**Kick-off: tracked cleaning robot, bench prototype**

Our cleaning crews lose time on light litter under benches and between table legs. Before we commit to a field machine we want one small tracked robot that finds an object ahead of it, lowers a tool to the floor and sweeps the object aside by turning on the spot. We build our own equipment, so technicians will rewire, reprogram and repair this one often. Volume is one a year.

Targets:
- Inside a 500 x 180 x 220 mm crate (length, width, height), with the tool in any position.
- No more than 2 kg, batteries included.
- At least 0.2 m/s on a level hard floor. It must turn on the spot there and on short carpet.
- Drive over floor cables 10 mm high without grounding.
- The tool touches down at least 110 mm ahead of the tracks. Its tip lifts 50 g, and takes 7 N sideways when swept into a table leg.
- It will hit furniture at full speed and must stay usable.
- 30 minutes of work on a charge. The main supply is 6 V. Our chargers have a 5.5 x 2.1 mm plug, centre positive, and the battery stays in place while charging.
- Motors starting must not reset the controller.
- One control cuts all power.
- Batteries stay put when the robot is carried at any angle.

It must take our standard controller, an Uno R3 board: 68.6 x 53.3 mm, 7 to 12 V at its supply pin. A USB plug of 16 x 12 x 30 mm must go in with everything fitted. Use is indoors, on dry and dusty floors.

Our workshop does general machining, sheet metal, welding, woodwork, 3D printing and electronics assembly. Outside firms supply castings, mouldings, gears, springs, rubber, surface treatment and catalogue parts.

---

**What the floor asks of the drives**

Turning on the spot is the hard case, because the tracks scrub sideways. At the 2 kg limit, with 168 mm of track on the ground and friction of 0.8, the scrubbing moment is 0.8 x 19.6 N x 0.168 m / 4 = 0.66 N m. With tracks 120 mm apart that is 5.5 N in each. At the belt's pitch radius of 14.5 mm, each sprocket needs 0.08 N m. I rate each drive at 0.1 N m running and 0.25 N m peak.

For speed, 150 rpm on a 29 mm pitch circle gives 0.23 m/s.

**Fitting two drives across a narrow hull**

The tracks leave a tub 85.2 mm wide inside. Two stock gearmotors end to end need about 110 mm, so they lose. I let the motors overlap instead. Each 30.8 mm motor reaches past the centreline, and the two are staggered fore and aft, with 1.4 mm between their flats.

Each motor drives three spur stages between steel plates: 40/10 x 40/12 x 50/12 = 55.6:1. A 6 V, 12,000 rpm motor suits that. The driver loses about 2 V, so with the battery sagging to 5.4 V a stalled motor (6 V / 3.2 A = 1.9 ohm) draws 3.4 / 1.9 = 1.8 A. I estimate 0.29 N m at the sprocket after losses. That is the upper end: near 2 A an L298N can lose over 3 V, so the 0.25 peak must be worked out again.

Teeth of module 0.5 are about 0.8 mm thick, two beads of a filament printer, so the gears are hobbed. Pinions are brass and the two faster wheels acetal, running in silicone grease. The output wheel sees 0.29 N m / 12.5 mm = 23 N and needs a set screw thread, so it is brass. Its 4 mm shaft runs in two flanged sintered bushes.

A bought 12 mm hexagon adapter takes the torque from the shaft to the sprocket. The printed ABS sprocket therefore bears on large flats and not on the shaft's small one.

**Tracks that can be bought and tensioned**

I buy endless rubber model-tank tracks, 26 mm wide with 74 links at 7.6 mm, because a mould for two belts makes no sense. The sprocket's twelve teeth follow from that pitch.

Seven acetal wheels a side are turned from bar and run dry on 4 mm shoulder screws. Springs would need arms and room in the hull. On indoor floors I leave them out and accept a harder ride. The hull's underside is 12 mm up.

Both idlers sit on one steel cross axle in slots. Two M3 screws move it 6 mm forward to tension the tracks and 4 mm back to free them. A track hitting a chair leg may put about 120 N into one screw, an estimate to be tested. The nose wall therefore has pads 6.5 mm thick, tied into the hull's corners, with 3 mm left under each screw's head where the lock nut sits. The same knock puts about 365 MPa into the axle at its threaded hole. Free-cutting steel would be close to yield there, so the axle is turned from quenched and tempered 42CrMo4, which yields at 900 MPa.

**A sweeping rod that does not load its servo**

The tool is a 6 mm aluminium rod, 153 mm from pivot to tip. Lifting 50 g takes 0.5 N x 0.153 m = 0.077 N m, and the rod's own weight adds about 0.009. The servo is rated at 0.1 N m and stalls at 0.3.

Sideways, 7 N at the tip makes 1.07 N m at the pivot. A rod screwed to the servo's horn would put all of that into the servo's output bearing. I carry the rod in a hub that runs in two cheeks, 18 mm between their middles, which take about 60 N each. The horn lies in a slot and passes only torque. At the hub's edge the rod sees 7 N x 145 mm / 21.2 mm³ = 48 MPa, which is low for 6061-T6.

It swings from the floor, which the tip meets 16.2 degrees below level, to 75 above. The controller sends the servo to 17 degrees below level. At 16 the tip would stay about 0.4 mm above a flat floor. The last degree would lower it by 153 mm x (sin 17° - sin 16°) = 2.6 mm, so the servo presses on the floor and draws somewhat more current. A head-on knock may reach about 150 N, again to be tested, so buttresses tie the mount's bosses to the floor rib and side walls.

**Seeing ahead**

An ultrasonic ranger sits on a printed holder in front of the nose, dipped 10 degrees. Its cans stand ahead of the tracks, so the tracks are out of its view. Left bare, the cans would also be the first thing to meet a flat wall when the rod is up. The holder therefore runs forward under them as a bumper, whose edge stands 3.6 mm ahead of them. Seen from a can's lower edge, it lies 27 degrees off the beam's axis, and the beam spreads about 15. The rod passes 4 mm to the right of it. The bumper's foot bears on the raked nose, so a knock goes into the hull and not only into the holder's two screws.

**Two batteries, one switch**

A 6 V battery cannot feed a controller pin that needs 7 V, and motor starts would pull it down. A 9 V block feeds the controller. A sealed 6 V, 1 Ah lead-acid battery feeds motors and servo through a 5 A fuse. With everything stalled at 5.4 V the draw is 2 x 1.8 + 1 = 4.6 A; at a full 6 V it would be 5.3 A, slightly over the fuse's rating. A two-pole rocker in the rear wall cuts both supplies, and a barrel socket in the deck charges the battery in place.

The lead-acid battery stands in a printed tray on the right, under a steel clamp with a foam pad, and overhangs the deck. The 9 V block is gripped between foam pads.

**A deck that lifts off whole**

Controller, driver, main battery and charge socket sit on two 3 mm aluminium plates joined by a riser. The plates are laser cut and tapped, so boards and battery fittings need no loose nuts. The front plate clears a taut track by 3 mm. Six-millimetre spacers lift the controller so that the USB plug passes over the step between the plates. Both boards stand 19 degrees askew.

Jumper leads arch between the boards, where a technician can move them. The ranger's four leads cross a bent steel bracket. The deck's other leads to the hull form one bundle, most of it through a grommet with a 15 mm bore, round a loop with 130 mm to spare, to two plugs on a power board in the hull. The deck can stand beside the hull while still connected. No two of that board's six sockets are alike.

**Making one**

The hull is 263 mm long. I print it in ABS as two halves, 174 and 89 mm, which lie flat more reliably than one long piece. Cones locate them and four screws into melted-in inserts join them. Gearbox plates are laser cut, then reamed in a jig, because shaft centres need better than a laser edge. Servo mount bores are reamed in line after printing.

**Putting it together**

1. Join the hull halves.
2. Build both gearboxes on their base outside the hull, lower the unit in and fasten it with four screws.
3. Snap in the switch, its leads already soldered.
4. Fit axle, wheels and sprockets. Work the tracks on with the axle back, then tension them.
5. Add power board, ranger and rod drive.
6. Plug in the deck and fasten it with six screws, two of them through the cable bracket. Fit the 9 V block and the jumpers last.

For service, unplug the ranger and lift out the 9 V block; those six screws then free the deck.

**Check against the brief**

- Crate: met. Length is 426 mm with the rod level. Width is 157 mm from the left sprocket rim to the battery tray. Height is 193 mm with the rod up.
- Mass: met by estimate. The design figure is 1.5 kg and adding up the pieces comes nearer 1.7 kg. To be weighed.
- Speed: 0.23 m/s expected, to be tested. It drops to about 0.17 m/s at rated torque.
- Turning on the spot: to be tested on both floors. The 0.08 N m needed leaves little of the 0.1 rated for the belts' own friction, and the left track has only about 40% of the weight to grip with.
- Floor cables: met with the rod raised, 12 mm clearance. When the robot tips forward with a cable at mid track, the bumper's edge is as far ahead of the front axle as the cable is behind it. It comes down by the cable's 10 mm, and 2 mm remain.
- Tool reach: met, with the tip's lowest point 123 mm ahead of the tracks at full take-up. It touches a flat floor at 16.2 degrees below level, and the servo is sent to 17.
- Tip lift: met, about 0.085 N m against 0.1.
- Tip side load: rod met at 48 MPa against a yield of about 240; printed mount to be tested.
- Hitting furniture: to be tested. Rod and tracks are braced, the idler axle sees about 40% of its yield stress, and the bumper keeps walls and legs off the ranger. A rail with a gap below it can still pass over the bumper and hit the cans, so the holder needs a guard above them too. The battery tray stands 10 mm outside the right track, where legs can catch it, and a knock on a part-raised rod twists the servo: both loads are still to be calculated. Whether the bumper returns a false echo is also to be tested.
- 30 minutes: to be tested. If half the rated capacity is usable at this rate, the average draw must stay under 1 A. Turning alone takes about 2 x 1.8 A x 0.08 / 0.29 = 1.0 A, so frequent turning may call for a larger battery.
- 6 V supply and charging in place: met for the battery's voltage and the plug, 5.5 x 2.1 mm, centre positive. The circuit expects 6.9 V at 0.3 A; ask whether the chargers give that.
- Controller reset: met by the separate supply.
- One control: met for both batteries. A connected USB lead still powers the controller. Unless that is allowed, its 5 V line needs switching too.
- Batteries when carried: held by clamp and foam, to be tested. The clamp grips the main battery off its centre.
- Controller and USB access: met, with 1 mm under the plug.

Weak spots, of which weight, driver current and dust stay open:
- The battery's overhang puts nearly 60% of the weight on the right track. If turning fails, it must move inboard.
- With 6 V at the driver, a stalled motor draws 2.1 A, just over the driver's 2 A. The motor's thermal protector doesn't guard the driver, so the software must cap the motor voltage, or a stronger driver go in.
- There are no wheel encoders, so turns are timed.
- There is no brake beyond shorting the motors.
- The hull is not sealed against dust. Its axle and shaft slots need covers, which aren't in the model yet.

design.py (build123d, millimetres) builds the pieces and their assembly, and ends with product, the parts list, where each made piece names the folder of its shop programs. Its other words: bodies: what moves as one, the first standing still; joins: how the copies of a body hold; joints: a tree, each at 0 in the pose drawn; couples: gears, screws, belts and cables; cables: drawn only; order: each copy with the way it comes from, and how far; show: about six seconds of the product at work; yearly: how many are made in a year; spec: the ratings, loads, sizes and flows of such a product; drives: what moves each axis; tools: tool points with their payload. Part 1 of 3:

FILE: design.py
"""Tracked cleaning robot: a toy-tank hull with a two-level deck, two geared track drives, a ranger and a sweeping rod.

The front is at -x and the robot's left side at -y. Pairs of sizes are (x, z) in the side view or (x, y) on a deck.
"""
import math

from build123d import *


LEFT, RIGHT = SIDES = (-1, 1)
SIDE_NAME = {LEFT: "left", RIGHT: "right"}
BASE = (Align.CENTER, Align.CENTER, Align.MIN)
HANG = (Align.CENTER, Align.CENTER, Align.MAX)
UP, DOWN, FORE, AFT = (0, 0, 1), (0, 0, -1), (-1, 0, 0), (1, 0, 0)
LEAD_IN, PRINT_PLAY = 0.3, 0.3
PITCH, THREAD_ROOM = {2: 0.4, 2.5: 0.45, 3: 0.5}, 3  # ISO coarse threads; pitches drilled beyond a blind one

# Tracks: a model tank's spares, sold as round hoops and drawn as they lie on the wheels
TRACK_Y, TRACK_W, BELT_T = 60, 26, 2
TRACK_SAG_R = 1100  # with the tension screws eased, the upper run hangs in an arc
RIB_H, RIB_FOOT, RIB_TOP = 1.5, 2, 1.2
CHEVRON_H, CHEVRON_W, CHEVRON_SWEEP = 1.2, 1.4, 2.4
WINDOW_L, WINDOW_W, WINDOW_Y = 4, 3.2, 9.8  # the sprocket's teeth drive in two rows of windows
END_LUG_L, END_LUG_H = 2.6, 1  # a lug on the edge beside each window
HORN_H, HORN_FOOT, HORN_TAPER = 3.5, 3.4, 12  # guide horns

# Wheels
WHEELS, WHEEL_PITCH, WHEEL_D = 7, 28, 25
WHEEL_Z = WHEEL_D / 2 + BELT_T + RIB_H
WHEEL_X = [WHEEL_PITCH * (k - (WHEELS - 1) / 2) for k in range(WHEELS)]
IDLER, IDLER_D = (-116, 30), 29
WHEEL_BACK, WHEEL_FACE = -12, 13  # from the middle of the track
WHEEL_BORE, END_PLAY, CUP_WALL = 4.1, 0.2, 3.25
GROOVE_W, GROOVE_DEPTH = 4.5, 4  # room for the guide horns
RIM_T, RIM_W, RIM_PRESS, RIM_LEAD_IN = 2, 2, 0.08, 0.5
RIM_BARB = 0.1  # each rim is pressed over a barb on its wheel
AXLE_SEAT_Y, AXLE_D, AXLE_L = 54, 4, 10  # shoulder screws are the stub axles
HUB_BACK, HUB_FACE = AXLE_SEAT_Y - TRACK_Y + END_PLAY, AXLE_SEAT_Y + AXLE_L - TRACK_Y - END_PLAY
SPROCKET, SPROCKET_D, SPROCKET_TEETH, SPROCKET_TIP_D = (113.5, 35), 27, 12, 33
TOOTH_FOOT, TOOTH_TIP, TOOTH_T = 3.2, 1.8, 2.4
SPROCKET_FLOOR, SPROCKET_WEB, SPROCKET_RIM_T, SPROCKET_PLAY = 8, 2, 2.7, 0.1
ADAPTER_FLATS, ADAPTER_L, ADAPTER_BORE_L, ADAPTER_SCREW_Z = 12, 18, 12, 6  # 12 mm hex wheel adapter for a 4 mm shaft
ADAPTER_Y = TRACK_Y + SPROCKET_FLOOR - SPROCKET_WEB - ADAPTER_L
IDLER_AXLE_D, TENSION_Y, AXLE_THREAD_L = 6, 34, 9
IDLER_TAKE_UP, IDLER_RELEASE = 6, 4  # forward to tension the tracks (5 for running: about 6 N), back to free them
TENSION_SCREWS = [(side * TENSION_Y, IDLER[1]) for side in SIDES]  # y, z; each is captive in the nose wall between its head and a lock nut

# Hull
NOSE_X, SPLIT_X, TAIL_X = -132, 42, 131  # in two halves, short enough to print flat in ABS
HULL_Y, HULL_Z, WALL = 45, 12, 2.4
FLOOR_Z = HULL_Z + WALL
NOSE_RAKE, TAIL_RAKE, NOSE_WALL_Z, NOSE_SIDE_Z = 11, 8, 34, 44
TENSION_PAD_T, TENSION_PAD_W, TENSION_SEAT_T = 6.5, 23, 3  # pads inside the nose's corners take a track's bump from its tension screw
SPANNER_WAY_W = 16.5  # a pocket in each pad for the lock nut and its spanner
AXLE_BOSS_W = 8
BULKHEAD_T, CABLE_WAY_W, CABLE_WAY_Z = 3, 60, 30
LOW_HULL_SCREWS = [(side * 7, 25) for side in SIDES]  # y, z; driven from behind through the switch's window
HIGH_HULL_SCREWS, ACCESS_D = [(side * 36, 50) for side in SIDES], 6  # y, z; driven through holes that the stern plate covers
BULKHEAD_SCREWS = LOW_HULL_SCREWS + HIGH_HULL_SCREWS
BULKHEAD_CONES, CONE_D, CONE_H = [(side * 36, 36) for side in SIDES], 7, 2  # y, z; they locate the halves
INSERT_D, INSERT_L, SHORT_INSERT_L, INSERT_HOLE_L, INSERT_BOSS_D = 4, 6, 4, 8.5, 8
PILOT_LARGE, PILOT_SMALL = 2.3, 1.7  # for tapping screws of 2.9 and 2.2
CLEAR_M2, CLEAR_M25, CLEAR_M3, CLEAR_M4 = 2.4, 2.9, 3.4, 4.5
NUT_FLATS, NUT_H = 5.5, 2.4  # M3
SINK_M25, SINK_M3 = 5.6, 6.7  # ISO 10642 heads
SWITCH_Z, SWITCH_CUT = 31.5, (19.4, 22)  # main switch in the rear wall
SWITCH_TABS = [(x, y) for y in (-5.5, 5.5) for x in (0, 7)]
STERN_T, STERN_Z = 10, 46
STERN_SCREWS = [(side * 13, 53) for side in SIDES]  # y, z
LOCKER_Y, LOCKER_W, LOCKER_T, LOCKER_Z = 42, 12, 15, (44, 59)
LOCKER_SEAM_Z, SEAM_W = 52, 0.8
FLAP_W, FLAP_Z = 5, 39
EYE_X, EYE_H, EYE_T, EYE_D = 151, 7, 6, 4

# Decks
DECK_Y, DECK_T, DECK_CORNER = 60, 3, 1
FRONT_DECK_X, FRONT_DECK_Z = (-89, 54), 57  # 3 mm clear of the tracks when they are pulled straight
REAR_DECK_X, REAR_DECK_Z = (46, 135), 63
RISER_W, RISER_H = FRONT_DECK_X[1] - REAR_DECK_X[0], REAR_DECK_Z - DECK_T - FRONT_DECK_Z
RISER_X = REAR_DECK_X[0] + RISER_W / 2
RISER_SCREWS = [(RISER_X, side * 18) for side in SIDES]  # sunk flush
FRONT_DECK_SCREWS = [(-48, 39.5), (-12, 39.5)]  # sunk flush behind the controller; the bracket's screws hold the near side
REAR_DECK_SCREWS = [(102, side * 43.1) for side in SIDES]
GROMMET, GROMMET_HOLE = (33, 14.5), 20  # beside the USB plug's way; receptacles and jumper ends pass its bore
GROMMET_BORE, GROMMET_D, GROMMET_LIP = 15, 25, 2
CHARGE_SOCKET, CHARGE_HOLE = (-30, 31), 12.2  # for a 5.5 x 2.1 plug, centre plus; behind the controller
CHARGE_NECK, CHARGE_FLATS, CHARGE_L, CHARGE_FLANGE, CHARGE_FLANGE_H = 12, 11, 14, 13.8, 2
CHARGE_MOUTH, CHARGE_PIN, CHARGE_DEEP, CHARGE_PANEL, CHARGE_NUT, CHARGE_NUT_H = 6.3, 2, 10, 2, 14, 4.3
CHARGE_TAGS, CHARGE_TAG = (0, -4, 4), (2.2, 0.4, 4.5)  # centre pin, sleeve, and a switch that is not used

# Gearboxes: three spur stages, 55.6 to 1, run in a silicone grease that ABS and acetal bear
MODULE, PRESSURE_ANGLE, SHIFT, BACKLASH, ROOT_FLARE = 0.5, 20, 0.4, 0.04, 0.06  # pinions are shifted out, wheels in
MOTOR_TEETH, PINION_TEETH, STAGE_TEETH, OUTPUT_TEETH = 10, 12, 40, 50
FIRST_GEAR = (87.5, 31)
MOTOR_BEARING = {LEFT: 155, RIGHT: 48}  # the motors are staggered round the first gear
PLATE_T, INNER_Y, POST_L, POST_FLATS, POST_THREAD_L = 2, 20, 16, 5, 7
GAP_Y = INNER_Y + PLATE_T
OUTER_Y = GAP_Y + POST_L
POSTS = [(x, z) for x in (62, 122.5) for z in (21.5, 48.5)]
PLATE_MARGIN = 4
FOOT_X, FOOT_Y, FOOT_RELIEF, FOOT_BEND_R = (72, 108), 6, 2, 2
FOOT_SCREWS_X, FOOT_SCREWS_Y = (78, 102), 11.5
BASE_X, BASE_Y, BASE_Z = (57, 120), 17, 17
BASE_SCREWS = [(x, side * 10) for x in (62, 115) for side in SIDES]
PLATE_X = (POSTS[0][0] - PLATE_MARGIN, POSTS[-1][0] + PLATE_MARGIN)
PLATE_Z = (POSTS[0][1] - PLATE_MARGIN, POSTS[-1][1] + PLATE_MARGIN)
FOOT_Z = BASE_Z + PLATE_T
FOOT_BEND_Z = FOOT_Z + PLATE_T + FOOT_BEND_R
PIN_D, PIN_SEAT_D = 2, 2.03  # set in the inner plate with retaining compound; the outer plate slips over them
BUSH_D, BUSH_PRESS, BUSH_FLANGE_D, BUSH_FLANGE_T = 8, 0.025, 12, 2  # sold as r6, for an H7 seat
MOTOR_PINION_Y, MOTOR_PINION_W, MOTOR_KNURL = 23.9, 4, 0.014
PINION_L, PINION_BORE = POST_L - 2 * END_PLAY, 2.03
FIRST_SPIGOT_L, SECOND_SPIGOT_L = 5.2, 9.1
STAGE_W, STAGE_BORE, STAGE_PRESS = 3, 4.5, 0.08
OUTPUT_L, OUTPUT_W, OUTPUT_HUB_D, OUTPUT_SCREW_Z = 11.8, 4, 9, 3
OUTPUT_Y = GAP_Y + (POST_L - OUTPUT_L) / 2
SHAFT_D, SHAFT_PLAY, SHAFT_FLAT, SHAFT_SEAT_W = 4, 0.03, 1.5, 4
SHAFT_L = ADAPTER_Y + ADAPTER_BORE_L - INNER_Y
SHAFT_SHOULDER = ADAPTER_Y + ADAPTER_SCREW_Z - SHAFT_SEAT_W / 2 - INNER_Y
SHAFT_SEAT = OUTPUT_Y + OUTPUT_SCREW_Z - INNER_Y
MOTOR_D, MOTOR_FLATS, MOTOR_L, MOTOR_CAP_L, MOTOR_TAB_L, MOTOR_TAB_X = 24.2, 18.3, 30.8, 6, 3.5, 8
MOTOR_BOSS_D, MOTOR_BOSS_H, MOTOR_SHAFT_D, MOTOR_SHAFT_L, MOTOR_SCREW_PITCH = 8, 2, 2, 10, 13
MOTOR_SEAT_D = MOTOR_BOSS_D + 0.1

# Rod
PIVOT, ROD_Y, ROD_RISE = (-118, 45), 30, 15
ROD_D, ROD_BORE, ROD_REACH, ROD_TAIL, ROD_TIP_R = 6, 6.1, 153, 7, 2
ROD_RANGE = (-31.15, 60)  # from the floor, which stops the tip, to steeply raised; the controller sends the servo to -32
HUB_D, HUB_Y, HUB_L, JOURNAL_D, JOURNAL_L, HUB_PLAY = 16, 13, 27.5, 12, 9, 0.1  # it runs in a cheek on each side of the rod
ROD_SEAT = ROD_Y - HUB_Y
HORN_SLOT_W, HORN_SLOT_DEPTH, HORN_SEAT_D, HORN_SEAT_DEPTH = 4.7, 2.6, 8, 4  # the horn drives on the slot's flanks and stays clear of its floor
SERVO_Y, SERVO_L, SERVO_W, SERVO_AXIS, SERVO_UP, SERVO_DOWN = 0, 22.8, 12.2, 6.1, 6.8, 15.9
SERVO_EARS_L, SERVO_EAR_T, SERVO_HOLE_PITCH, SERVO_COLLAR_H = 32.3, 2.5, 27.8, 4
SERVO_SPLINE_D, SERVO_SPLINE_H, SERVO_HORN_W, SERVO_HORN_L, SERVO_HORN_T = 4.8, 3, 4.6, 15, 1.5
SERVO_COLLAR = SERVO_UP + SERVO_COLLAR_H
SERVO_MID_X = PIVOT[0] + SERVO_L / 2 - SERVO_AXIS
SERVO_SCREWS = [(SERVO_MID_X + way * SERVO_HOLE_PITCH / 2, PIVOT[1]) for way in (-1, 1)]
MOUNT_L, MOUNT_Y, MOUNT_RIB_T, CHEEK_WALL, MOUNT_WEB_T = 35, (-27.5, HUB_Y + HUB_L), 5.6, 3, 3
CHEEKS = [(JOURNAL_D, HUB_Y + 3, HUB_Y + JOURNAL_L - END_PLAY), (HUB_D, ROD_Y + ROD_D / 2 + END_PLAY, MOUNT_Y[1])]  # bore, first and last y
MOUNT_SCREWS = [(-102, -23), (-102, 27.5)]
MOUNT_BOSS_D, MOUNT_PILOT_L, BUTTRESS_T = 7, 9, (WALL, 6)  # each boss has two buttresses; those behind the rod are the thick ones

# Ranger
RANGER, RANGER_DIP = (-151, 30), 10
RANGER_L, RANGER_H, RANGER_CAN_D, RANGER_CAN_H, RANGER_CAN_PITCH = 45, 20, 16, 12, 26
RANGER_HOLES = [(u * 20.5, v * 8.25) for u in (-1, 1) for v in (-1, 1)]
RANGER_HOLE_D, RANGER_PILOT, RANGER_PILOT_L = 2, 1.3, 6
HOLDER_Z, HOLDER_ARM_T, HOLDER_HOOD_L = (23, 33.5), 4.6, 11
HOLDER_SCREWS = [(side * 11, 28) for side in SIDES]  # y, z
BUMPER_LEAD, BUMPER_DROP, BUMPER_FOOT = 7, 1.5, 7  # ahead of the cans' faces, below the board's edge, back under the raked nose

# Bent strips: each run is (flat length, shift sideways, bend that follows)
STRIP_T, STRIP_BEND_R = 2, 2
BRACKET, BRACKET_W = (-86, -50), 14
BRACKET_RUNS = [(14.5, 0, 55), (27, -25, -55), (9.5, 0, -55), (21.5, 11, 0)]
BRACKET_HOLES = [(3.8, 9.5), (10.2, 9.5)]

# Boards
PCB_T, PIN_PITCH, BOARD_SKEW = 1.6, 2.54, 19  # both boards stand askew
SPACER_H = 6  # a USB type B plug, 12 high, passes over the decks' step
CONTROLLER = (14, 32)  # the corner beside the power jack
UNO_L, UNO_W, UNO_SOCKET_H = 68.6, 53.3, 8.5  # Arduino Uno R3 outline and holes
UNO_HOLES = [(13.97, 2.54), (15.24, 50.8), (66.04, 7.62), (66.04, 35.56)]
UNO_ROWS = [  # first pin and the pins' names
    ((18.8, 50.8), "SCL SDA AREF GND3 D13 D12 D11 D10 D9 D8"), ((45.72, 50.8), "D7 D6 D5 D4 D3 D2 D1 D0"),
    ((27.94, 2.54), "NC IOREF RESET 3V3 5V GND1 GND2 VIN"), ((50.8, 2.54), "A0 A1 A2 A3 A4 A5")]
UNO_PINS = {name: (x + k * PIN_PITCH, y) for (x, y), row in UNO_ROWS for k, name in enumerate(row.split())}
UNO_USED = "D3 D5 D6 D7 D8 D9 D10 D11 D12 GND3 5V GND2 VIN".split()
DRIVER, DRIVER_W, DRIVER_HOLE_PITCH = (90, -15), 43, 37
DRIVER_HOLES = [(u * DRIVER_HOLE_PITCH / 2, v * DRIVER_HOLE_PITCH / 2) for u in (-1, 1) for v in (-1, 1)]
DRIVER_PINS = {name: (-19, -1.7 - k * PIN_PITCH) for k, name in enumerate("ENA IN1 IN2 IN3 IN4 ENB".split())}
COOLER_L, COOLER_W, COOLER_H, COOLER_FINS = 16, 23, 25, 5
TERMINAL_PITCH, TERMINAL_W, TERMINAL_H, TERMINAL_MOUTH_Z, TERMINAL_SEAT_Z = 5, 7.6, 10, 3.5, 7.5
TERMINAL_SCREW_D, TERMINAL_SCREW_L, TERMINAL_HEAD_D, TERMINAL_HEAD_H = 2.5, 4.2, 3.6, 1.5
DRIVER_TERMINALS = {LEFT: ((-8, -17.5), 0, 2), RIGHT: ((-8, 17.5), 180, 2), "supply": ((-17.5, 7.8), -90, 3)}  # place, turn, poles: OUT3 OUT4, OUT1 OUT2, VS GND 5V
HEADER_H, HEADER_PIN_D, HEADER_PIN_L, PLUG_W, PLUG_H = 2.5, 0.8, 6, 2.5, 14
SPLICE, SPLICE_RISE = (-2, -22, 148), 8  # the longest arch is two jumpers, plugged together
RANGER_PINS = {name: (1.5 - k) * PIN_PITCH for k, name in enumerate("VCC TRIG ECHO GND".split())}  # HC-SR04 with its header up: VCC is on the right, seen from the cans
POWER_BOARD, POWER_BOARD_SIZE, POWER_BOARD_Z = (-16, 10), (64, 48), 22  # polarity guards, fuses and sockets
POWER_HOLES = [(u * 28, v * 20) for u in (-1, 1) for v in (-1, 1)]
CONNECTORS = {  # pitch, rows, the socket's reach past its end pins, its sides from pin 1, its height, height with the plug
    "JST XH": (2.5, 1, 2.45, (-3.4, 2.35), 7, 9.8), "JST VH": (3.96, 1, 2.9, (-5.2, 4.5), 10.5, 16.5), "Micro-Fit": (3, 2, 3.3, (-5.5, 2.5), 9.9, 17.6)}
SOCKET_WALL, SOCKET_FLOOR, SOCKET_KEY_W, SOCKET_PLAY = 0.8, 2, 1.6, 0.1
VH_PIN_HOLE, VH_PEG, VH_PEG_HOLE = 1.7, (-1.5, 3.4), 1.45
POWER_SOCKETS = {  # family, poles and pin 1, from which the pins run toward +x; no two are alike
    "deck": ("Micro-Fit", 10, (-3.5, -15)), "signal": ("JST XH", 5, (-21, -17)), "motor": ("JST XH", 4, (16, -12)),
    "servo": ("JST XH", 3, (-28, 0)), "block": ("JST XH", 2, (-28, 9)), "switch": ("JST VH", 4, (14, 0))}

# Batteries
BATTERY, BATTERY_SIZE, BATTERY_LID_H = (42, 55.5), (42, 51, 51), 7  # the PS-610 case, 57 high over its blades
TRAY_FLOOR, TRAY_SINK = 10, 3  # the screws are sunk so far below the battery
BATTERY_Z = REAR_DECK_Z + TRAY_FLOOR
BATTERY_TABS, BATTERY_TAB_H, BLADE = [(-13, 17), (13, 17)], 6, (0.8, 4.8)  # plus, minus
FLAG_H, FLAG_REACH = 8.5, 11  # where the lead leaves its receptacle
TRAY_PLAY, TRAY_WALL, TRAY_RIM_H = 0.3, 1.8, 9
TRAY_WINDOWS = [(44.5, 21, 21), (67.5, 35, 20)]  # y, length, width; between the screws and beyond them
TRAY_FRONT_SCREWS, TRAY_REAR_SCREWS = [(27, 36), (27, 50)], [(59, 36), (59, 50)]
CLAMP_W, CLAMP_Y, CLAMP_FOOT, CLAMP_LIP = 16, 53, 11.5, 25
CLAMP_PAD, CLAMP_GAP = (10, 14, 3), 2  # foam under the lip, squeezed by a third
CLAMP_RUNS = [(CLAMP_FOOT, 0, 90), (BATTERY_Z + BATTERY_SIZE[2] + CLAMP_GAP - REAR_DECK_Z - STRIP_T - 2 * STRIP_BEND_R, 0, -90), (CLAMP_LIP, 0, 0)]
CLAMP_HOLES = [(4, 4), (12, 4)]
CLAMP_TOP = BATTERY_Z + BATTERY_SIZE[2] + CLAMP_GAP + STRIP_T
FUSE, FUSE_SIZE, FUSE_CAP_H = (41, 39), (10, 18, 15), 6  # holder of a mini blade fuse, on the clamp's lip
FUSE_TAB, FUSE_TAB_T, FUSE_LEAD_Z = (9.5, 6), 2, 4.5  # its screw's place from its middle
BLOCK, BLOCK_Z, BLOCK_SIZE = (-71, 27.5), 44, (17.5, 26.5, 46.2)
BLOCK_CLIP_H, BLOCK_STUD_PITCH = 5.5, 12.7
BLOCK_PAD, BLOCK_GAP = (6, 24, 9), 4.2  # foam on both faces of the block: each is squeezed 0.8 by a block of 15.5 and 1.8 by one of 17.5


# Geometry that several pieces share

def polar(centre, radius, angle):
    return centre[0] + radius * math.cos(math.radians(angle)), centre[1] + radius * math.sin(math.radians(angle))


def bearing(a, b):
    return math.degrees(math.atan2(b[1] - a[1], b[0] - a[0]))


def apex(a, from_a, b, from_b):
    """The point at the given distances from a and b, to the left of the line from a to b."""
    span = math.dist(a, b)
    return polar(a, from_a, bearing(a, b) + math.degrees(math.acos((from_a**2 + span**2 - from_b**2) / (2 * from_a * span))))


def side_view(y):
    """Sketches on it have (x, z) and extrude toward -y."""
    return Plane.XZ.offset(-y)


def outward(side, point, y, angle=0):
    """A place on one side of the robot, its z axis pointing outward and its x axis turned by angle in the side view."""
    across, up = polar((0, 0), 1, angle)
    return Plane((point[0], side * y, point[1]), x_dir=(across, 0, up), z_dir=(0, side, 0)).location


def lengthwise(x, point, way=1):
    """A place at (y, z) on a cross wall, its z axis pointing along x."""
    return Plane((x, *point), x_dir=(0, 0, -1), z_dir=(way, 0, 0)).location


def on_plan(place, points):
    return [tuple((place * Pos(*point)).position)[:2] for point in points]


def centres(pinion, wheel):
    return MODULE * (pinion + wheel) / 2


def tip_diameter(teeth, shift):
    return MODULE * (teeth + 2 + 2 * shift)


def meshing(known, known_teeth, known_angle, other, other_teeth):
    """The angle at which the other gear's teeth stand in the gaps of the known one."""
    line = bearing(known, other)
    return line + 180 - (180 - known_teeth * (line - known_angle)) / other_teeth


SECOND_GEAR = apex(SPROCKET, centres(PINION_TEETH, OUTPUT_TEETH), FIRST_GEAR, centres(PINION_TEETH, STAGE_TEETH))
MOTOR = {side: polar(FIRST_GEAR, centres(MOTOR_TEETH, STAGE_TEETH), MOTOR_BEARING[side]) for side in SIDES}
MOTOR_SCREWS = {side: [(x + way * MOTOR_SCREW_PITCH / 2, z) for way in (-1, 1)] for side, (x, z) in MOTOR.items()}
FOOT_SCREWS = {side: [(x, side * FOOT_SCREWS_Y) for x in FOOT_SCREWS_X] for side in SIDES}
CONTROLLER_PLACE = Location((*CONTROLLER, FRONT_DECK_Z + SPACER_H + PCB_T), (0, 0, 180 + BOARD_SKEW))
DRIVER_PLACE = Location((*DRIVER, REAR_DECK_Z + SPACER_H + PCB_T), (0, 0, BOARD_SKEW))
RANGER_PLACE = Pos(RANGER[0], 0, RANGER[1]) * Rot(0, -RANGER_DIP, 0) * Plane(x_dir=(0, -1, 0), z_dir=(-1, 0, 0), origin=(0, 0, 0)).location
POWER_PLACE = Pos(*POWER_BOARD, POWER_BOARD_Z)
BRACKET_PLACE = Pos(*BRACKET, FRONT_DECK_Z)
CLAMP_PLACE = Location((BATTERY[0] + BATTERY_SIZE[0] / 2 + 2 * TRAY_PLAY + TRAY_WALL + STRIP_T + STRIP_BEND_R + CLAMP_FOOT, CLAMP_Y - CLAMP_W, REAR_DECK_Z), (0, 0, 90))
CONTROLLER_SCREWS, DRIVER_SCREWS = on_plan(CONTROLLER_PLACE, UNO_HOLES), on_plan(DRIVER_PLACE, DRIVER_HOLES)
BRACKET_SCREWS, CLAMP_SCREWS = on_plan(BRACKET_PLACE, BRACKET_HOLES), on_plan(CLAMP_PLACE, CLAMP_HOLES)
POWER_SCREWS = on_plan(POWER_PLACE, POWER_HOLES)
TERMINAL_POLES = {(block, k + 1): Location(point, turn) * Pos((k - (poles - 1) / 2) * TERMINAL_PITCH, 0) for block, (point, turn, poles) in DRIVER_TERMINALS.items() for k in range(poles)}
FUSE_PLACE = Pos(*FUSE, CLAMP_TOP)
FUSE_THREAD = (CLAMP_PLACE.inverse() * FUSE_PLACE * Pos(*FUSE_TAB)).position


def hexagon(across_flats, turn=0):
    with BuildSketch() as outline:
        RegularPolygon(across_flats / 2, 6, major_radius=False, rotation=turn)
    return outline.sketch


def blind_thread(d, depth):
    """What a tap and its drill take away below z = 0."""
    with BuildPart() as cut:
        Cylinder(d / 2, depth, align=HANG)
        Cylinder((d - PITCH[d]) / 2, depth + THREAD_ROOM * PITCH[d], align=HANG)
    return cut.part


# Track

def belt_arcs(offset):
    """The arcs of the belt, clockwise from the top of the sprocket, offset from its inner face: centre, radius, first and last angle."""
    wheels = [(SPROCKET, SPROCKET_D / 2), ((WHEEL_X[-1], WHEEL_Z), WHEEL_D / 2), ((WHEEL_X[0], WHEEL_Z), WHEEL_D / 2), (IDLER, IDLER_D / 2)]
    sag = apex(IDLER, TRACK_SAG_R + IDLER_D / 2, SPROCKET, TRACK_SAG_R + SPROCKET_D / 2)
    normals = [bearing(SPROCKET, sag)]
    for (a, ra), (b, rb) in zip(wheels, wheels[1:]):
        normals.append(bearing(a, b) + math.degrees(math.acos((ra - rb) / math.dist(a, b))))
    normals.append(bearing(IDLER, sag))
    arcs = [(centre, r + offset, first, first - (first - last) % 360) for (centre, r), first, last in zip(wheels, normals, normals[1:])]
    return arcs + [(sag, TRACK_SAG_R - offset, bearing(sag, IDLER), bearing(sag, SPROCKET))]


def belt_line(offset):
    arcs = belt_arcs(offset)
    with BuildLine() as line:
        for (centre, r, first, last), following in zip(arcs, arcs[1:] + arcs[:1]):
            ThreePointArc(polar(centre, r, first), polar(centre, r, (first + last) / 2), polar(centre, r, last))
            start = polar(*following[:3])
            if math.dist(polar(centre, r, last), start) > 0.01:
                Line(polar(centre, r, last), start)
    return Wire(line.edges())


def link_places(phase):
    """One place on the pitch line for each link: x runs along the belt, y points outward."""
    line = belt_line(BELT_T / 2)
    links = round(line.length / (math.pi * (SPROCKET_D + BELT_T) / SPROCKET_TEETH))
    spots = [(k + phase) / links for k in range(links)]
    return [Location(line @ s, (0, 0, bearing((0, 0), tuple(line % s)))) for s in spots]


def make_track():
    back = BELT_T / 2
    with BuildPart() as rib:
        with BuildSketch():
            Polygon((-RIB_FOOT / 2, 0), (RIB_FOOT / 2, 0), (RIB_FOOT / 2, back / 2), (RIB_TOP / 2, back + RIB_H), (-RIB_TOP / 2, back + RIB_H), (-RIB_FOOT / 2, back / 2), align=None)
        extrude(amount=TRACK_W / 2, both=True)
        with BuildSketch(Plane.XZ.offset(back / 2)):
            Rectangle(HORN_FOOT, HORN_FOOT)
        extrude(amount=back / 2 + HORN_H, taper=HORN_TAPER)
        with BuildSketch(Plane.XZ):
            Rectangle(HORN_FOOT, HORN_FOOT)
        extrude(amount=back / 2)
    with BuildPart() as chevron:
        reach, tip = WINDOW_Y - WINDOW_W / 2 - 0.5, (CHEVRON_SWEEP + CHEVRON_W) / 2
        with BuildSketch(Plane.XZ):
            Polygon((-tip, 0), (tip - CHEVRON_W, -reach), (tip, -reach), (CHEVRON_W - tip, 0), (tip, reach), (tip - CHEVRON_W, reach), align=None)
        extrude(amount=-back - CHEVRON_H)
    edge_w = TRACK_W / 2 - WINDOW_Y - WINDOW_W / 2
    with BuildPart() as track:
        with BuildSketch():
            add(Face(belt_line(BELT_T)))
            add(Face(belt_line(0)), mode=Mode.SUBTRACT)
        extrude(amount=TRACK_W / 2, both=True)
        with Locations(*link_places(0)):
            with Locations(*[(0, 0, side * WINDOW_Y) for side in SIDES]):
                Box(WINDOW_L, 2 * BELT_T, WINDOW_W, mode=Mode.SUBTRACT)
            with Locations(*[(0, 0, side * (TRACK_W - edge_w) / 2) for side in SIDES]):
                Box(END_LUG_L, back + END_LUG_H, edge_w, align=(Align.CENTER, Align.MIN, Align.CENTER))
            add(chevron.part)
        with Locations(*link_places(0.5)):
            add(rib.part)
    return track.part


SPROCKET_ANGLE = bearing(SPROCKET, tuple(link_places(0)[4].position))


# Wheels: the axis is z, the middle of the track is z = 0

def wheel_profile(d):
    """Half the section of a cupped wheel, as (radius, z)."""
    r, cup, seat, bore = d / 2, d / 2 - CUP_WALL, d / 2 - RIM_T + RIM_PRESS / 2, WHEEL_BORE / 2
    return [(bore, HUB_BACK), (cup, HUB_BACK), (cup, WHEEL_BACK), (r - LEAD_IN, WHEEL_BACK), (r, WHEEL_BACK + LEAD_IN),
            (r, -GROOVE_W / 2), (r - GROOVE_DEPTH, -GROOVE_W / 2), (r - GROOVE_DEPTH, GROOVE_W / 2), (r, GROOVE_W / 2),
            (r, WHEEL_FACE - RIM_W), (seat - RIM_BARB, WHEEL_FACE - RIM_W), (seat - RIM_BARB, WHEEL_FACE - RIM_W + RIM_LEAD_IN),
            (seat, WHEEL_FACE - LEAD_IN), (seat - LEAD_IN, WHEEL_FACE),
            (cup, WHEEL_FACE), (cup, HUB_FACE), (bore, HUB_FACE)]


def cupped_wheel(d):
    with BuildPart() as wheel:
        with BuildSketch(Plane.XZ):
            Polygon(*wheel_profile(d), align=None)
        revolve(axis=Axis.Z)
    return wheel.part


def make_road_wheel():
    return cupped_wheel(WHEEL_D)


def make_idler():
    return cupped_wheel(IDLER_D)


def rim_bore(d, wall, barb):
    """The bore from the side that goes on first, as (radius, z)."""
    r = d / 2 - wall
    return [(r - barb + RIM_LEAD_IN, 0), (r - barb, RIM_LEAD_IN), (r, RIM_W - LEAD_IN), (r, RIM_W)]


def rim(d, wall, barb):
    with BuildPart() as ring:
        with BuildSketch(Plane.XZ):
            Polygon((d / 2, 0), (d / 2, RIM_W), *reversed(rim_bore(d, wall, barb)), align=None)
        revolve(axis=Axis.Z)
    return ring.part


def make_wheel_rim():
    return rim(WHEEL_D, RIM_T, RIM_BARB)


def make_idler_rim():
    return rim(IDLER_D, RIM_T, RIM_BARB)


def make_sprocket_rim():
    return rim(SPROCKET_D, SPROCKET_RIM_T, 0)


def make_sprocket():
    r, tip = SPROCKET_D / 2, SPROCKET_TIP_D / 2
    seat, root = r - SPROCKET_RIM_T - PRINT_PLAY / 2, r - GROOVE_DEPTH
    with BuildPart() as sprocket:
        with BuildSketch(Plane.XZ):  # the groove's outer side slopes, so that it prints
            Polygon((0, WHEEL_BACK), (r, WHEEL_BACK), (r, -GROOVE_W / 2), (root, -GROOVE_W / 2), (root, GROOVE_W / 4), (r, GROOVE_W / 4 + GROOVE_DEPTH),
                    (r, -WHEEL_BACK), (seat, -WHEEL_BACK), (seat, RIM_W - WHEEL_BACK), (root, RIM_W - WHEEL_BACK), (root, SPROCKET_FLOOR), (0, SPROCKET_FLOOR), align=None)
        revolve(axis=Axis.Z)
        with BuildSketch(*[Plane.XY.offset(side * WINDOW_Y - TOOTH_T / 2) for side in SIDES]):
            with PolarLocations(0, SPROCKET_TEETH):
                Polygon((r - 0.5, -TOOTH_FOOT / 2), (r + 1, -TOOTH_FOOT / 2), (tip, -TOOTH_TIP / 2), (tip, TOOTH_TIP / 2), (r + 1, TOOTH_FOOT / 2), (r - 0.5, TOOTH_FOOT / 2), align=None)
        extrude(amount=TOOTH_T)
        Hole(CLEAR_M4 / 2)
        extrude(Pos(0, 0, SPROCKET_FLOOR - SPROCKET_WEB) * hexagon(ADAPTER_FLATS + 2 * SPROCKET_PLAY, 30), -TRACK_W, mode=Mode.SUBTRACT)  # socket for the adapter
        chamfer(sprocket.faces().sort_by(Axis.Z)[0].inner_wires()[0].edges(), LEAD_IN)
    return sprocket.part


def make_idler_axle():
    with BuildPart() as axle:
        Cylinder(IDLER_AXLE_D / 2, 2 * AXLE_SEAT_Y)
        chamfer(axle.edges().filter_by(GeomType.CIRCLE), LEAD_IN)
        with Locations((0, 0, AXLE_SEAT_Y), Location((0, 0, -AXLE_SEAT_Y), (180, 0, 0))):
            add(blind_thread(3, AXLE_THREAD_L), mode=Mode.SUBTRACT)
        with Locations(*[Location((0, 0, side * TENSION_Y), (0, 90, 0)) for side in SIDES]):
            Hole(3 / 2)  # M3, for the tension screws
    return axle.part


# Hull

def tub(first_x, last_x):
    """The bare tub between two cross sections."""
    front_top, rear_top, step = FRONT_DECK_Z - DECK_T, REAR_DECK_Z - DECK_T, FRONT_DECK_X[1] + LEAD_IN
    knuckle = WALL * math.tan(math.radians(22.5))
    with BuildPart() as shell:
        with BuildSketch(Plane.XZ):
            Polygon((NOSE_X, HULL_Z + NOSE_RAKE), (NOSE_X + NOSE_RAKE, HULL_Z), (TAIL_X - TAIL_RAKE, HULL_Z), (TAIL_X, HULL_Z + TAIL_RAKE), (TAIL_X, rear_top),
                    (step, rear_top), (step, front_top), (FRONT_DECK_X[0], front_top), (NOSE_X, NOSE_SIDE_Z), align=None)
        extrude(amount=HULL_Y, both=True)
        fillet(shell.edges().filter_by(Axis.Z).group_by(Axis.X)[0], 1.5)
        with BuildSketch(Plane.XZ):
            Polygon((NOSE_X + WALL, HULL_Z + NOSE_RAKE + knuckle), (NOSE_X + NOSE_RAKE + knuckle, FLOOR_Z), (TAIL_X - TAIL_RAKE - knuckle, FLOOR_Z),
                    (TAIL_X - WALL, HULL_Z + TAIL_RAKE + knuckle), (TAIL_X - WALL, rear_top), (NOSE_X, rear_top), (NOSE_X, NOSE_WALL_Z), (NOSE_X + WALL, NOSE_WALL_Z), align=None)
        extrude(amount=HULL_Y - WALL, both=True, mode=Mode.SUBTRACT)
        with Locations((SPLIT_X, 0, HULL_Z)):
            Box(2 * BULKHEAD_T, 2 * HULL_Y, front_top - HULL_Z, align=BASE)
        with Locations((SPLIT_X, 0, CABLE_WAY_Z)):
            Box(2 * BULKHEAD_T, CABLE_WAY_W, front_top, align=BASE, mode=Mode.SUBTRACT)
        with BuildSketch(side_view(-HULL_Y), side_view(AXLE_SEAT_Y)):  # axle bosses
            with Locations(*[(x, WHEEL_Z) for x in WHEEL_X]):
                Circle(AXLE_BOSS_W / 2)
                Rectangle(AXLE_BOSS_W, WHEEL_Z - HULL_Z, align=(Align.CENTER, Align.MAX))
        extrude(amount=AXLE_SEAT_Y - HULL_Y)
        with Locations(*[outward(side, (x, WHEEL_Z), AXLE_SEAT_Y) for side in SIDES for x in WHEEL_X]):
            Cylinder(INSERT_D / 2, INSERT_HOLE_L, align=HANG, mode=Mode.SUBTRACT)
        with Locations(((first_x + last_x) / 2, 0, 0)):
            Box(last_x - first_x, 2 * TRACK_Y, rear_top, align=BASE, mode=Mode.INTERSECT)
    return shell.part


def bosses(points, d, top, bore, depth):
    """Screw bosses that stand on the hull's floor."""
    with BuildPart() as posts:
        with Locations(*[(x, y, top) for x, y in points]):
            Cylinder(d / 2, top - FLOOR_Z, align=HANG)
            Cylinder(bore / 2, depth, align=HANG, mode=Mode.SUBTRACT)
    return posts.part


def tension_pads():
    """They stand on the raked floor, and tie the nose wall to the side walls round the tension screws."""
    with BuildPart() as pads:
        with BuildSketch(side_view(HULL_Y - WALL), side_view(TENSION_PAD_W + WALL - HULL_Y)):
            Polygon((NOSE_X, NOSE_WALL_Z), (NOSE_X, HULL_Z + NOSE_RAKE), (NOSE_X + TENSION_PAD_T, HULL_Z + NOSE_RAKE - TENSION_PAD_T), (NOSE_X + TENSION_PAD_T, NOSE_WALL_Z), align=None)
        extrude(amount=TENSION_PAD_W)
        with BuildSketch(Plane.YZ.offset(NOSE_X + TENSION_SEAT_T)):  # pockets of the lock nuts, open upward
            for y, z in TENSION_SCREWS:
                SlotCenterPoint((y, NOSE_WALL_Z), (y, z), SPANNER_WAY_W)
        extrude(amount=TENSION_PAD_T - TENSION_SEAT_T, mode=Mode.SUBTRACT)
    return pads.part


def make_hull_front():
    top, pocket_x, pocket_y = FRONT_DECK_Z - DECK_T, BLOCK_SIZE[0] + 2 * BLOCK_GAP, BLOCK_SIZE[1] + 2 * PRINT_PLAY
    with BuildPart() as hull:
        add(tub(NOSE_X, SPLIT_X))
        with Locations(*[lengthwise(SPLIT_X, point) for point in BULKHEAD_CONES]):
            Cone(CONE_D / 2, CONE_D / 2 - CONE_H, CONE_H, align=BASE)
        for y, z in BULKHEAD_SCREWS:  # pillars for the inserts that join the halves
            with Locations((SPLIT_X, y, FLOOR_Z)):
                Box(INSERT_HOLE_L + 2, INSERT_BOSS_D, z + INSERT_BOSS_D / 2 - FLOOR_Z, align=(Align.MAX, Align.CENTER, Align.MIN))
            with Locations(lengthwise(SPLIT_X, (y, z))):
                Cylinder(INSERT_D / 2, INSERT_HOLE_L, align=HANG, mode=Mode.SUBTRACT)
        with Locations(*[(x, 0, FLOOR_Z) for x in WHEEL_X if x < SPLIT_X]):  # a floor rib between each pair of axles
            Box(WALL, 2 * (HULL_Y - WALL), 2, align=BASE)
        with Locations(*[(x, y, top) for x, y in FRONT_DECK_SCREWS + BRACKET_SCREWS]):  # pillars on the side walls carry the deck's inserts
            Box(INSERT_BOSS_D, INSERT_BOSS_D, top - FLOOR_Z, align=HANG)
            Cylinder(INSERT_D / 2, INSERT_HOLE_L, align=HANG, mode=Mode.SUBTRACT)
        with BuildSketch(Plane.XY.offset(FLOOR_Z)):  # the servo mount's bosses, buttressed against knocks on the rod
            for (x, y), thickness in zip(MOUNT_SCREWS, BUTTRESS_T):
                with Locations((x, y)):
                    Circle(MOUNT_BOSS_D / 2)
                    Rectangle(WHEEL_X[0] - x, thickness, align=(Align.MIN, Align.CENTER))  # back to the floor rib and the block's pocket
                    Rectangle(thickness, HULL_Y - WALL - abs(y), align=(Align.CENTER, Align.MIN if y > 0 else Align.MAX))  # out to the side wall
        extrude(amount=NOSE_WALL_Z - FLOOR_Z)
        with Locations(*[(x, y, NOSE_WALL_Z) for x, y in MOUNT_SCREWS]):
            Cylinder(PILOT_LARGE / 2, MOUNT_PILOT_L, align=HANG, mode=Mode.SUBTRACT)
        add(bosses(POWER_SCREWS, 7, POWER_BOARD_Z, PILOT_LARGE, POWER_BOARD_Z - FLOOR_Z))
        with Locations(*[(x, y, POWER_BOARD_Z) for x, y in POWER_SCREWS]):
            Hole(PILOT_LARGE / 2)
        with Locations((*BLOCK, FLOOR_Z)):  # pocket of the 9 V block
            Box(pocket_x + 2 * TRAY_WALL, pocket_y + 2 * TRAY_WALL, top - FLOOR_Z, align=BASE)
            Box(pocket_x, pocket_y, top - FLOOR_Z, align=BASE, mode=Mode.SUBTRACT)
            with GridLocations(0, pocket_y - 3, 1, 2):  # ledges that it stands on
                Box(pocket_x, 3, BLOCK_Z - FLOOR_Z, align=BASE)
        with Locations(*[lengthwise(NOSE_X, hole) for hole in HOLDER_SCREWS]):
            Cylinder(INSERT_BOSS_D / 2, SHORT_INSERT_L + 0.4, align=BASE)
            Cylinder(INSERT_D / 2, SHORT_INSERT_L + 0.4, align=BASE, mode=Mode.SUBTRACT)
        add(tension_pads())
        with Locations(*[lengthwise(NOSE_X, hole) for hole in TENSION_SCREWS]):
            Cylinder(CLEAR_M3 / 2, TENSION_SEAT_T, align=BASE, mode=Mode.SUBTRACT)
        with BuildSketch(Plane.XZ):  # the tension screws move the idler axle along these
            with Locations((IDLER[0] + (IDLER_RELEASE - IDLER_TAKE_UP) / 2, IDLER[1])):
                SlotCenterToCenter(IDLER_TAKE_UP + IDLER_RELEASE, IDLER_AXLE_D + PRINT_PLAY)
        extrude(amount=HULL_Y, both=True, mode=Mode.SUBTRACT)
    return hull.part


def make_hull_rear():
    top = REAR_DECK_Z - DECK_T
    with BuildPart() as hull:
        add(tub(SPLIT_X, TAIL_X))
        with Locations(*[lengthwise(SPLIT_X, point) for point in BULKHEAD_CONES]):
            Cone(CONE_D / 2 + PRINT_PLAY, CONE_D / 2 - CONE_H, CONE_H + PRINT_PLAY, align=BASE, mode=Mode.SUBTRACT)
        with Locations(*[lengthwise(SPLIT_X, hole) for hole in BULKHEAD_SCREWS]):
            Cylinder(CLEAR_M3 / 2, BULKHEAD_T, align=BASE, mode=Mode.SUBTRACT)
        with Locations(*[lengthwise(TAIL_X, hole) for hole in HIGH_HULL_SCREWS]):
            Cylinder(ACCESS_D / 2, WALL, align=HANG, mode=Mode.SUBTRACT)
        add(bosses(BASE_SCREWS, INSERT_BOSS_D, BASE_Z, INSERT_D, BASE_Z - FLOOR_Z))
        with Locations(*[(x, y, BASE_Z) for x, y in BASE_SCREWS]):
            Hole(INSERT_D / 2)
        with Locations(*[(x, y, top) for x, y in REAR_DECK_SCREWS]):
            Cylinder(2.7, top - HULL_Z, align=HANG)
            Cylinder(PILOT_SMALL / 2, INSERT_HOLE_L, align=HANG, mode=Mode.SUBTRACT)
        with BuildSketch(Plane.XZ):  # the output shafts drop into these
            SlotCenterPoint((SPROCKET[0], top), SPROCKET, SHAFT_D + 2)
        extrude(amount=HULL_Y, both=True, mode=Mode.SUBTRACT)
        with Locations(lengthwise(TAIL_X, (0, SWITCH_Z))):
            Box(*SWITCH_CUT, WALL, align=HANG, mode=Mode.SUBTRACT)
        with Locations(*[lengthwise(TAIL_X, hole) for hole in STERN_SCREWS]):
            Cylinder(CLEAR_M3 / 2, WALL, align=HANG, mode=Mode.SUBTRACT)
    return hull.part


def make_stern_plate():
    top, back = REAR_DECK_Z - DECK_T, TAIL_X + STERN_T
    with BuildPart() as stern:
        with Locations((TAIL_X + STERN_T / 2, 0, STERN_Z)):
            Box(STERN_T, 2 * DECK_Y, top - STERN_Z, align=BASE)
        chamfer(stern.edges().filter_by(Axis.Y).group_by(Axis.X)[-1].sort_by(Axis.Z)[-1], 0.8)
        with Locations(*[(TAIL_X + LOCKER_T / 2, side * LOCKER_Y, LOCKER_Z[0]) for side in SIDES]):  # stowage boxes
            Box(LOCKER_T, LOCKER_W, LOCKER_Z[1] - LOCKER_Z[0], align=BASE)
        fillet(stern.faces().sort_by(Axis.X)[-2:].edges(), 1)
        with BuildSketch(Plane.XY.offset(LOCKER_SEAM_Z)):  # seam round each box
            with Locations(*[(back, side * LOCKER_Y) for side in SIDES]):
                Rectangle(LOCKER_T, LOCKER_W, align=(Align.MIN, Align.CENTER))
                Rectangle(LOCKER_T - STERN_T - SEAM_W, LOCKER_W - 2 * SEAM_W, align=(Align.MIN, Align.CENTER), mode=Mode.SUBTRACT)
        extrude(amount=SEAM_W, mode=Mode.SUBTRACT)
        with BuildSketch(side_view(DECK_Y), side_view(FLAP_W - DECK_Y)):  # mud flaps
            Polygon((TAIL_X + 2, STERN_Z), (back - 2.5, FLAP_Z), (back - 0.5, FLAP_Z), (back, STERN_Z), align=None)
        extrude(amount=FLAP_W)
        with BuildSketch(Plane.XZ):  # tow eye
            with Locations((EYE_X, STERN_Z + EYE_H / 2)):
                Circle(EYE_H / 2)
                Rectangle(EYE_X - back, EYE_H, align=(Align.MAX, Align.CENTER))
                Rectangle(EYE_H / 2, EYE_H / 2, align=(Align.MIN, Align.MIN))
                Circle(EYE_D / 2, mode=Mode.SUBTRACT)
        extrude(amount=EYE_T / 2, both=True)
        with Locations(*[lengthwise(TAIL_X, hole) for hole in STERN_SCREWS]):
            Cylinder(PILOT_LARGE / 2, STERN_T - 1.8, align=BASE, mode=Mode.SUBTRACT)
    return stern.part


# Decks

FRONT_DECK_TAPS = [(2.5, CONTROLLER_SCREWS + RISER_SCREWS), (3, TRAY_FRONT_SCREWS)]
REAR_DECK_TAPS = [(2.5, DRIVER_SCREWS), (3, TRAY_REAR_SCREWS + CLAMP_SCREWS)]


def deck(span, top, taps):
    with BuildPart() as plate:
        with BuildSketch(Plane.XY.offset(top)):
            with Locations((sum(span) / 2, 0)):
                RectangleRounded(span[1] - span[0], 2 * DECK_Y, DECK_CORNER)
        extrude(amount=-DECK_T)
        for thread, points in taps:
            with Locations(*[(x, y, top) for x, y in points]):
                Hole(thread / 2)
    return plate.part


def make_front_deck():
    with BuildPart() as plate:
        add(deck(FRONT_DECK_X, FRONT_DECK_Z, FRONT_DECK_TAPS))
        with BuildSketch(Plane.XY.offset(FRONT_DECK_Z)):
            with Locations(BLOCK):
                RectangleRounded(BLOCK_SIZE[0] + 1, BLOCK_SIZE[1] + 1, 2)
            with Locations(GROMMET):
                Circle(GROMMET_HOLE / 2)
            with Locations(CHARGE_SOCKET):
                Circle(CHARGE_HOLE / 2)
        extrude(amount=-DECK_T, mode=Mode.SUBTRACT)
        with Locations(*[(x, y, FRONT_DECK_Z) for x, y in FRONT_DECK_SCREWS]):
            CounterSinkHole(CLEAR_M3 / 2, SINK_M3 / 2, counter_sink_angle=90)
        with Locations(*[(x, y, FRONT_DECK_Z) for x, y in BRACKET_SCREWS]):
            Hole(CLEAR_M3 / 2)
    return plate.part


def make_rear_deck():
    with BuildPart() as plate:
        add(deck(REAR_DECK_X, REAR_DECK_Z, REAR_DECK_TAPS))
        with Locations(*[(x, y, REAR_DECK_Z) for x, y in RISER_SCREWS]):
            CounterSinkHole(CLEAR_M25 / 2, SINK_M25 / 2, counter_sink_angle=90)
        with Locations(*[(x, y, REAR_DECK_Z) for x, y in REAR_DECK_SCREWS]):
            Hole(CLEAR_M2 / 2)
    return plate.part


def make_deck_riser():
    with BuildPart() as riser:
        Box(RISER_W, 2 * DECK_Y, RISER_H, align=BASE)
        with Locations(*[(0, y, RISER_H) for _, y in RISER_SCREWS]):
            Hole(CLEAR_M25 / 2)
    return riser.part


# Gearboxes

def gear_outline(teeth, shift):
    """Involute teeth, the first one centred on +x."""
    angle = math.radians(PRESSURE_ANGLE)
    pitch, tip = MODULE * teeth / 2, tip_diameter(teeth, shift) / 2
    base, root = pitch * math.cos(angle), tip - 2.25 * MODULE
    thickness = MODULE * (math.pi / 2 + 2 * shift * math.tan(angle)) - BACKLASH
    flank = []
    for k in range(5):
        r = base + (tip - base) * (k / 4) ** 1.5
        roll = math.acos(base / r)
        flank.append((r, math.degrees(thickness / (2 * pitch) + math.tan(angle) - angle - math.tan(roll) + roll)))
    step, foot, land = 360 / teeth, flank[0][1], flank[-1][1]
    heel = foot + math.degrees(ROOT_FLARE / root)
    with BuildLine() as tooth:
        for way in (-1, 1):
            Line(polar((0, 0), root, way * heel), polar((0, 0), base, way * foot))
            Spline(*[polar((0, 0), r, way * half) for r, half in flank])
        ThreePointArc(*[polar((0, 0), tip, way * land) for way in (-1, 0, 1)])
        ThreePointArc(*[polar((0, 0), root, turn) for turn in (heel, step / 2, step - heel)])
    return Face(Wire([edge.rotate(Axis.Z, k * step) for k in range(teeth) for edge in tooth.edges()]))


def make_motor_pinion():
    with BuildPart() as pinion:
        extrude(gear_outline(MOTOR_TEETH, SHIFT), MOTOR_PINION_W, dir=UP)
        Hole(MOTOR_SHAFT_D / 2)
    return pinion.part


def stage_pinion(spigot):
    """The stage wheel is pressed up to the teeth, onto a knurl on the spigot."""
    with BuildPart() as pinion:
        Cylinder((STAGE_BORE + STAGE_PRESS) / 2, spigot, align=BASE)
        chamfer(pinion.edges().sort_by(Axis.Z)[0], LEAD_IN)
        extrude(Pos(0, 0, spigot) * gear_outline(PINION_TEETH, SHIFT), PINION_L - spigot, dir=UP)
        Hole(PINION_BORE / 2)
    return pinion.part


def make_first_pinion():
    return stage_pinion(FIRST_SPIGOT_L)


def make_second_pinion():
    return stage_pinion(SECOND_SPIGOT_L)


def make_stage_wheel():
    with BuildPart() as wheel:
        extrude(gear_outline(STAGE_TEETH, -SHIFT), STAGE_W, dir=UP)
        with Locations((0, 0, STAGE_W)):
            CounterSinkHole(STAGE_BORE / 2, STAGE_BORE / 2 + LEAD_IN, counter_sink_angle=90)
    return wheel.part

def make_output_wheel():
    with BuildPart() as wheel:
        Cylinder(OUTPUT_HUB_D / 2, OUTPUT_L - OUTPUT_W, align=BASE)
        chamfer(wheel.edges().sort_by(Axis.Z)[0], LEAD_IN)
        extrude(Pos(0, 0, OUTPUT_L - OUTPUT_W) * gear_outline(OUTPUT_TEETH, -SHIFT), OUTPUT_W, dir=UP)
        Hole(SHAFT_D / 2)
        with Locations(Location((0, 0, OUTPUT_SCREW_Z), (0, 90, 0))):
            Cylinder(2.5 / 2, OUTPUT_HUB_D, align=BASE, mode=Mode.SUBTRACT)  # M2.5 set screw
    return wheel.part


def make_output_shaft():
    with BuildPart() as shaft:
        Cylinder((SHAFT_D - SHAFT_PLAY) / 2, SHAFT_L, align=BASE)
        chamfer(shaft.edges().filter_by(GeomType.CIRCLE), LEAD_IN)
        with Locations((SHAFT_FLAT, 0, SHAFT_SEAT)):  # flat for the set screw
            Box(SHAFT_D, SHAFT_D, SHAFT_SEAT_W, align=(Align.MIN, Align.CENTER, Align.CENTER), mode=Mode.SUBTRACT)
        with Locations((SHAFT_FLAT, 0, SHAFT_SHOULDER)):  # flat for the adapter's set screw
            Box(SHAFT_D, SHAFT_D, SHAFT_L, align=(Align.MIN, Align.CENTER, Align.MIN), mode=Mode.SUBTRACT)
    return shaft.part


def plate_outline():
    with BuildSketch() as outline:
        with Locations((sum(PLATE_X) / 2, sum(PLATE_Z) / 2)):
            RectangleRounded(PLATE_X[1] - PLATE_X[0], PLATE_Z[1] - PLATE_Z[0], PLATE_MARGIN)
        for points, d in ((POSTS, CLEAR_M25), ([FIRST_GEAR, SECOND_GEAR], PIN_SEAT_D), ([SPROCKET], BUSH_D)):
            with Locations(*points):
                Circle(d / 2, mode=Mode.SUBTRACT)
    return outline.sketch


def make_outer_plate():
    with BuildPart() as plate:
        extrude(plate_outline(), PLATE_T)
    return plate.part


def inner_plate(side):
    """It carries the motor, and stands on a foot that is bent inward."""
    foot_l, foot_mid = FOOT_X[1] - FOOT_X[0], sum(FOOT_X) / 2
    with BuildPart() as plate:
        with BuildSketch(side_view(side * (INNER_Y + PLATE_T / 2))):
            add(plate_outline())
            with Locations(MOTOR[side]):
                Circle(MOTOR_SEAT_D / 2, mode=Mode.SUBTRACT)
            with Locations(*MOTOR_SCREWS[side]):
                Circle(CLEAR_M2 / 2, mode=Mode.SUBTRACT)
            with Locations((foot_mid, FOOT_BEND_Z)):
                Rectangle(foot_l + 2 * FOOT_RELIEF, FOOT_BEND_Z, align=(Align.CENTER, Align.MAX), mode=Mode.SUBTRACT)
                with GridLocations(foot_l + FOOT_RELIEF, 0, 2, 1):
                    Circle(FOOT_RELIEF / 2, mode=Mode.SUBTRACT)
        extrude(amount=PLATE_T / 2, both=True)
        with BuildSketch(Plane.YZ.offset(foot_mid)):
            with Locations((side * (INNER_Y - FOOT_BEND_R), FOOT_BEND_Z)):
                Circle(FOOT_BEND_R + PLATE_T)
                Circle(FOOT_BEND_R, mode=Mode.SUBTRACT)
                Rectangle(INNER_Y, INNER_Y, align=(Align.MIN if side > 0 else Align.MAX, Align.MAX), mode=Mode.INTERSECT)
            with Locations((side * (FOOT_Y + INNER_Y - FOOT_BEND_R) / 2, FOOT_Z + PLATE_T / 2)):
                Rectangle(INNER_Y - FOOT_BEND_R - FOOT_Y, PLATE_T)
        extrude(amount=foot_l / 2, both=True)
        with Locations(*[(x, y, FOOT_Z) for x, y in FOOT_SCREWS[side]]):
            Cylinder(2 / 2, PLATE_T, align=BASE, mode=Mode.SUBTRACT)  # M2
    return plate.part


def make_left_inner_plate():
    return inner_plate(LEFT)


def make_right_inner_plate():
    return inner_plate(RIGHT)


def make_gearbox_base():
    with BuildPart() as plate:
        with BuildSketch(Plane.XY.offset(BASE_Z)):
            with Locations((sum(BASE_X) / 2, 0)):
                RectangleRounded(BASE_X[1] - BASE_X[0], 2 * BASE_Y, PLATE_MARGIN)
            for points, d in ((BASE_SCREWS, CLEAR_M3), (FOOT_SCREWS[LEFT] + FOOT_SCREWS[RIGHT], CLEAR_M2)):
                with Locations(*points):
                    Circle(d / 2, mode=Mode.SUBTRACT)
        extrude(amount=PLATE_T)
    return plate.part


# Nose: rod, servo mount, ranger holder and cable bracket

def make_rod():
    with BuildPart() as rod:
        with Locations((0, 0, -ROD_TAIL)):
            Cylinder(ROD_D / 2, ROD_TAIL + ROD_REACH, align=BASE)
        fillet(rod.edges().sort_by(Axis.Z)[-1], ROD_TIP_R)
        chamfer(rod.edges().sort_by(Axis.Z)[0], LEAD_IN)
    return rod.part


def make_rod_hub():
    with BuildPart() as hub:
        with Locations((0, 0, HUB_L)):
            Cylinder((HUB_D - HUB_PLAY) / 2, HUB_L - JOURNAL_L, align=HANG)
        chamfer(hub.edges().filter_by(GeomType.CIRCLE), LEAD_IN)
        Cylinder((JOURNAL_D - HUB_PLAY) / 2, JOURNAL_L, align=BASE)
        chamfer(hub.edges().sort_by(Axis.Z)[0], LEAD_IN)
        Cylinder(HORN_SEAT_D / 2, HORN_SEAT_DEPTH, align=BASE, mode=Mode.SUBTRACT)
        Box(HUB_D, HORN_SLOT_W, HORN_SLOT_DEPTH, align=BASE, mode=Mode.SUBTRACT)
        with Locations(Location((0, 0, ROD_SEAT), (0, 90, 0))):
            Hole(ROD_BORE / 2)
        with Locations(Location((0, 0, ROD_SEAT), (-90, 0, 0))):
            Cylinder(3 / 2, HUB_D, align=BASE, mode=Mode.SUBTRACT)  # M3 set screw
    return hub.part


def make_servo_mount():
    back, floor, rib_y, top = SERVO_MID_X + MOUNT_L / 2, NOSE_WALL_Z + WALL, SERVO_Y + SERVO_EAR_T, PIVOT[1] + SERVO_W / 2
    with BuildPart() as mount:
        with BuildSketch(Plane.XY.offset(NOSE_WALL_Z)):
            with Locations(((NOSE_X + back) / 2, sum(MOUNT_Y) / 2)):
                Rectangle(back - NOSE_X, MOUNT_Y[1] - MOUNT_Y[0])
            with Locations(*MOUNT_SCREWS):
                Circle(CLEAR_M3 / 2, mode=Mode.SUBTRACT)
        extrude(amount=WALL)
        fillet(mount.edges().filter_by(Axis.Z).group_by(Axis.Y)[0], 2)
        with BuildSketch(side_view(rib_y)):  # the servo's ears seat on this rib
            with Locations((SERVO_MID_X, floor)):
                Rectangle(MOUNT_L, top - floor, align=(Align.CENTER, Align.MIN))
            with Locations((SERVO_MID_X, top - SERVO_W - PRINT_PLAY)):
                Rectangle(SERVO_L + 0.5, top, align=(Align.CENTER, Align.MIN), mode=Mode.SUBTRACT)
            with Locations(*SERVO_SCREWS):
                Circle(PILOT_SMALL / 2, mode=Mode.SUBTRACT)
        extrude(amount=-MOUNT_RIB_T)
        for bore, first, last in CHEEKS:  # they take the rod's side loads, and the servo only its torque
            r = bore / 2 + CHEEK_WALL
            feet = [(NOSE_X, floor), (back, floor)]
            touch = [polar(PIVOT, r, bearing(PIVOT, foot) + way * math.degrees(math.acos(r / math.dist(PIVOT, foot)))) for foot, way in zip(feet, (-1, 1))]
            with BuildSketch(side_view(last)):
                with BuildLine():
                    Polyline(touch[0], *feet, touch[1])
                    ThreePointArc(touch[1], polar(PIVOT, r, 90), touch[0])
                make_face()
            extrude(amount=last - first)
            with Locations(outward(RIGHT, PIVOT, last)):
                CounterSinkHole(bore / 2, bore / 2 + LEAD_IN, last - first, counter_sink_angle=90)
            with BuildSketch(side_view(last)):  # the bore has a gabled roof, so that it prints without support
                eaves = polar(PIVOT, bore / 2, 45)
                with Locations((PIVOT[0], eaves[1])):
                    Trapezoid(2 * (eaves[0] - PIVOT[0]), PIVOT[1] + bore / 2 + PRINT_PLAY - eaves[1], 45, align=(Align.CENTER, Align.MIN))
            extrude(amount=last - first, mode=Mode.SUBTRACT)
        with Locations((PIVOT[0] + HUB_D / 2 + 0.5, CHEEKS[0][2], floor)):  # a web ties the cheeks behind the hub
            Box(MOUNT_WEB_T, CHEEKS[1][1] - CHEEKS[0][2], PIVOT[1] - floor, align=Align.MIN)
    return mount.part
